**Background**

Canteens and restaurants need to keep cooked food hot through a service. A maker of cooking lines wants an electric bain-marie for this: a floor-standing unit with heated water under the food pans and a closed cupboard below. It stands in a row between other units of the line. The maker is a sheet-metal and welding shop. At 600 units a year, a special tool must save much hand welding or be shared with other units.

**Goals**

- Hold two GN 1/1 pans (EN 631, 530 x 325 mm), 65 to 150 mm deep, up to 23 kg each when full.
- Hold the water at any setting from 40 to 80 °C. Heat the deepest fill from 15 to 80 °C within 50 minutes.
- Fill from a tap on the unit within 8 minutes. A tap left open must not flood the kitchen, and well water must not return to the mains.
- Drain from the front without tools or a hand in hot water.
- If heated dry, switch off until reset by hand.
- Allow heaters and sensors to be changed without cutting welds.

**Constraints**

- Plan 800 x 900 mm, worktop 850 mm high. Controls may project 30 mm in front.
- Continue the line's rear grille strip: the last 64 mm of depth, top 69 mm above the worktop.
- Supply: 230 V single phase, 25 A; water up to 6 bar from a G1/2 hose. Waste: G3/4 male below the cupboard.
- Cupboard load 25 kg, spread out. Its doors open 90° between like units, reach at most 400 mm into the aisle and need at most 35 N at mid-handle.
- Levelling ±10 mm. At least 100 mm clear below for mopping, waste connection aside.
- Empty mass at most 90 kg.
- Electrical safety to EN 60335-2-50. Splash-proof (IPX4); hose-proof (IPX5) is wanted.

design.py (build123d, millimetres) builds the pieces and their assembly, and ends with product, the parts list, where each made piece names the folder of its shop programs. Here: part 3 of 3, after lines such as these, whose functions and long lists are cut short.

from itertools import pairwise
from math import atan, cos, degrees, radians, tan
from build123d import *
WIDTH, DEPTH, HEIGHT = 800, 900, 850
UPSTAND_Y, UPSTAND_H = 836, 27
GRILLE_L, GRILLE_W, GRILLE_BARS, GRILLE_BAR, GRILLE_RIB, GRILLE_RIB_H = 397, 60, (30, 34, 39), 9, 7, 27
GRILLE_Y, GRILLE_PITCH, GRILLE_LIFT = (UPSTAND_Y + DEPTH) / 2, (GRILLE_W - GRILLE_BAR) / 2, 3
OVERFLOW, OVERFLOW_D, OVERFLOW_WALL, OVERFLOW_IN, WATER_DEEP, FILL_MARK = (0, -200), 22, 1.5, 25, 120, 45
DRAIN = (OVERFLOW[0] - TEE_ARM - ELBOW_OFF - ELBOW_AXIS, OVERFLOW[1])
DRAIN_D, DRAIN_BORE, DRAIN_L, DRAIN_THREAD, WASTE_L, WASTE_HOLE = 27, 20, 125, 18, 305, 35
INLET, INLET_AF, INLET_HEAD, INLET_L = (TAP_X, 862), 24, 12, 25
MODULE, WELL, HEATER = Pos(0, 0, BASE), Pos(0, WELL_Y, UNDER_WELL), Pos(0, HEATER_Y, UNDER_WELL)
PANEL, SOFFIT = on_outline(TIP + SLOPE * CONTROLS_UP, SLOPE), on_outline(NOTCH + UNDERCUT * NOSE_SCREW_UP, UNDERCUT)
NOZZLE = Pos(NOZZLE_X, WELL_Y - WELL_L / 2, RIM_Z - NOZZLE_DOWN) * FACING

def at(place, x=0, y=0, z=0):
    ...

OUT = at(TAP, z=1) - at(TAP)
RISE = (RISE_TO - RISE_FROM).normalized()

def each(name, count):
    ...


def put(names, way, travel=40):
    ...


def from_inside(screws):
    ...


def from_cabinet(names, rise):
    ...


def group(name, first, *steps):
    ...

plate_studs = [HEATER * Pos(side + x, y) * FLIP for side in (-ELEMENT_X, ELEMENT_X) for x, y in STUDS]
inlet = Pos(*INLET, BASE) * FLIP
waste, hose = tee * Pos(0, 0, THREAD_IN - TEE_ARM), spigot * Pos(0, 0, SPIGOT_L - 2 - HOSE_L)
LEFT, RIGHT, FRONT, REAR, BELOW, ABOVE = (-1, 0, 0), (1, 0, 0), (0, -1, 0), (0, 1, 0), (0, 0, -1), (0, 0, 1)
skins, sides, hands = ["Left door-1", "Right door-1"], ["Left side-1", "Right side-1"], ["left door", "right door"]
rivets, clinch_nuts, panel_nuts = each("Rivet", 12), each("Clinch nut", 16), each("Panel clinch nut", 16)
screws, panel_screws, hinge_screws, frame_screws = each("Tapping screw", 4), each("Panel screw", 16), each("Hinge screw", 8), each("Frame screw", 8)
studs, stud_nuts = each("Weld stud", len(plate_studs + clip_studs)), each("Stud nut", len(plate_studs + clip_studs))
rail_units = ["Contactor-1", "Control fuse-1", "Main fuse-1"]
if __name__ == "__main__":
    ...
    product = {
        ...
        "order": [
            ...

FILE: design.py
            *[group(f"wall {n}", f"Cabinet side-{n}", put(f"@pad {n}", way, 60)) for n, way in ((1, RIGHT), (2, LEFT))],
            group("rail", "Front rail-1", put(each("Catch pad", 2), BELOW)),
            put("Cabinet back-1", REAR), put("@wall 1", LEFT, 60), put("@rail", RIGHT), put("@wall 2", RIGHT, 60),
            *[step for n in range(1, 5) for step in (group(f"leg {n}", f"Leg tube-{n}", put(f"Leg cap-{n}", ABOVE)), put(f"@leg {n}", BELOW, 120))],
            put(each("Leg nut", 4), BELOW, 120), put(each("Foot", 4), BELOW, 60), put(each("Sole", 4), BELOW), put("Grommet-1", ABOVE), put(each("Magnetic catch", 2), FRONT),
            {"put": each("Catch screw", 4), "path": [[0, 0, -40], [0, -60, 0]]},
            group("base", "Base plate-1", put("Earth stud-1", ABOVE), put(["Earth stud-4", *clinch_nuts[12:], *panel_nuts[8:10], *each("Strip standoff", 2)], BELOW), put(panel_nuts[10:], ABOVE),
                  put(["Earth lug-1", "Terminal strip-1", "Safety thermostat-1", "Mounting rail-1", *each("Cable clip", 4)], ABOVE), put(["Earth lug-4", *each("Clip washer", 4)], ABOVE),
                  put(["Earth nut-1", *each("Strip screw", 2), *panel_screws[8:10], *frame_screws[4:]], ABOVE), *[put(a, ABOVE, 60) for a in rail_units],
                  put(["Panel nut-2", "Cable gland-1", "Earth nut-4"], BELOW), put("Gland nut-1", ABOVE)),
            put("@base", ABOVE, 60),
            group("top", "Well-1", put("Drain stub-1", BELOW), put("Overflow stub-1", BELOW), put("Nozzle-1", REAR), put("Earth stud-2", FRONT), put(studs, BELOW), put("Worktop-1", ABOVE, 60),
                  group("nose", "Nose rail-1", put(panel_nuts[:2], at(SOFFIT) - at(SOFFIT, z=1), 10)), put("@nose", BELOW),
                  group("upstand", "Upstand-1", put(each("Grille lug", 4), ABOVE)), put("@upstand", REAR),
                  *[step for i, way in enumerate((LEFT, RIGHT)) for step in (
                      group(f"side {i + 1}", sides[i], put(clinch_nuts[4 * i + 4:4 * i + 8], ABOVE, 10), put(panel_nuts[2 * i + 4:2 * i + 6], FRONT, 10)), put(f"@side {i + 1}", way, 60))],
                  *[put(a, FRONT, 250) for a in ("Earth lug-2", "Earth lug-5", "Earth nut-2")],
                  group("plumbing", "Tap body-1", put("Supply pipe-1", -OUT), put("Water inlet-1", BELOW), put("Tap pipe-1", RIGHT),
                        *[put(a, RISE) for a in ("Union nut-2", "Check valve-1", "Union nut-3", "Delivery pipe-1")], put("Union nut-1", REAR), put("Tap pin-1", OUT),
                        put(["Headwork-1", "Headwork seal-1", "Headwork spindle-1"], OUT)),
                  {"put": ["@plumbing"], "path": [[0, -15, 0], [0, 0, -350]]}),
            put("@top", ABOVE, 150), put("Inlet washer-1", BELOW), put("Backnut-1", BELOW), *from_inside(frame_screws[:4]),
            # The elements go in through the hatch, as they do when they are changed
            *[from_cabinet(names, 220) for names in (["Element-1"], ["Element-2"], each("Wave washer", len(plate_studs)), stud_nuts[:-2], ["Sensor phial-2"], ["Bulb clip-2"], stud_nuts[-1:])],
            *[{"put": names, "path": [[0, 0, -25], [0, 150, 0], [0, 0, -200], [0, -DEPTH, 0]]} for names in (["Sensor phial-1"], ["Bulb clip-1"], stud_nuts[-2:-1])],
            group("hatch", "Insulation cover-1", put("Element tray-1", ABOVE), put("Insulation-1", ABOVE, 80)), from_cabinet(["@hatch"], 220),
            group("union", "Valve nut-1", put("Valve tail-1", ABOVE)),
            group("waste", "Waste tee-1", put("Hose elbow-1", RIGHT), put("@union", ABOVE), put("Valve seal-1", ABOVE), put("Overflow hose-1", ABOVE), put(each("Hose clip", 2), ABOVE, 120)),
            *[from_cabinet(names, 100) for names in (["Drain collar-1"], panel_screws[10:], ["Drain valve-1", "Drain lever-1"], ["@waste"])], put("Waste pipe-1", BELOW, WASTE_L),
            group("controls", "Fascia-1", put("Earth stud-3", -OUT), put(panel_nuts[2:4], ABOVE, 10), put("Earth lug-3", -OUT), put("Earth nut-3", -OUT),
                  put(["Thermostat-1", "Thermostat spindle-1"], -OUT, 60), put("Dial gasket-1", OUT), put(["Dial-1", "Lamp-1"], OUT, 60), put(each("Dial screw", 2), OUT), put("Panel nut-1", -OUT)),
            put("@controls", OUT, 150), put(panel_screws[:2], at(SOFFIT, z=1) - at(SOFFIT)), put(panel_screws[2:4], BELOW),
            put("Tap shroud-1", OUT), put("Cross handle-1", OUT), put("Tap screw-1", OUT),
            group("knob", "Knob-1", put("Knob clip-1", -OUT), put(["Knob ring-1", "Knob trim-1"], OUT, 50)), put("@knob", OUT, 50),
            {"put": ["Back panel-1"], "path": [[0, 0, -15], [0, 40, 0]]}, put(panel_screws[4:8], REAR),
            *[group(f"hinge {n}", f"Hinge plate-{n}", put(f"Hinge pin-{n}", ABOVE if n % 2 else BELOW)) for n in range(1, 5)],
            put("@hinge 2", FRONT, 120), put("@hinge 4", FRONT, 120), *from_inside(hinge_screws[4:]),
            *[step for i in (0, 1) for step in (
                group(hands[i], skins[i], put(f"Handle-{i + 1}", FRONT), put(screws[2 * i:2 * i + 2], REAR), put(f"Door liner-{i + 1}", REAR),
                      put([*rivets[6 * i:6 * i + 3], f"Bush-{2 * i + 1}"], BELOW), put([*rivets[6 * i + 3:6 * i + 6], f"Bush-{2 * i + 2}"], ABOVE)),
                {"put": [f"@{hands[i]}"], "path": [[0, 0, -15], [0, -150, 0]]})],
            put("@hinge 1", BELOW), put("@hinge 3", BELOW), put(hinge_screws[:4], BELOW),
            put("Overflow seal-1", ABOVE, 220), put("False bottom-1", ABOVE, 220), put("Overflow-1", ABOVE, 220), put(each("Grille", 2), ABOVE),
        ],
        "show": [
            {"move": {"tap": 180}, "seconds": 0.8}, {"move": {"tap": 0}, "seconds": 0.6},
            {"move": {"knob": 160}, "seconds": 0.9}, {"light": True, "seconds": 0.8},
            {"move": {"knob": -90}, "seconds": 0.7}, {"light": False, "seconds": 0.2},
            {"move": {"left door": 100, "right door": 100}, "seconds": 1.3}, {"move": {"drain": 90}, "seconds": 0.8},
        ],
        "carries": [{"on": ["Well-1"], "newtons": 600}, {"on": ["Cabinet floor-1"], "newtons": 300}],  # the well's load is water on its floor and full pans on its rim
        "spec": {
            "size": [WIDTH, None, HEIGHT + UPSTAND_H + GRILLE_LIFT + GRILLE_BARS[-1]], "volts": 230, "watts": 4400, "ip": 24,
            "hot": {"Element-1": 200, "Element-2": 200},
            "mates": [["Water inlet-1", "G1/2"], ["Waste pipe-1", "G3/4"]],
            "flows": [
                {"of": "water", "bar": 6, "in": at(inlet, z=INLET_L - 4), "out": at(NOZZLE, z=2), "open": {"tap": 180}, "shut": {"tap": 0}, "bore": 4},
                {"of": "water", "bar": 0.02, "in": at(WELL, *DRAIN, -20), "out": at(waste, z=15 - WASTE_L), "open": {"drain": 90}, "shut": {"drain": 0}, "bore": 18},
                {"of": "water", "bar": 0.02, "in": at(WELL, *OVERFLOW, WATER_DEEP - 15), "out": at(waste, z=15 - WASTE_L), "open": {"drain": 0}, "bore": 18},
            ],
        },
    }
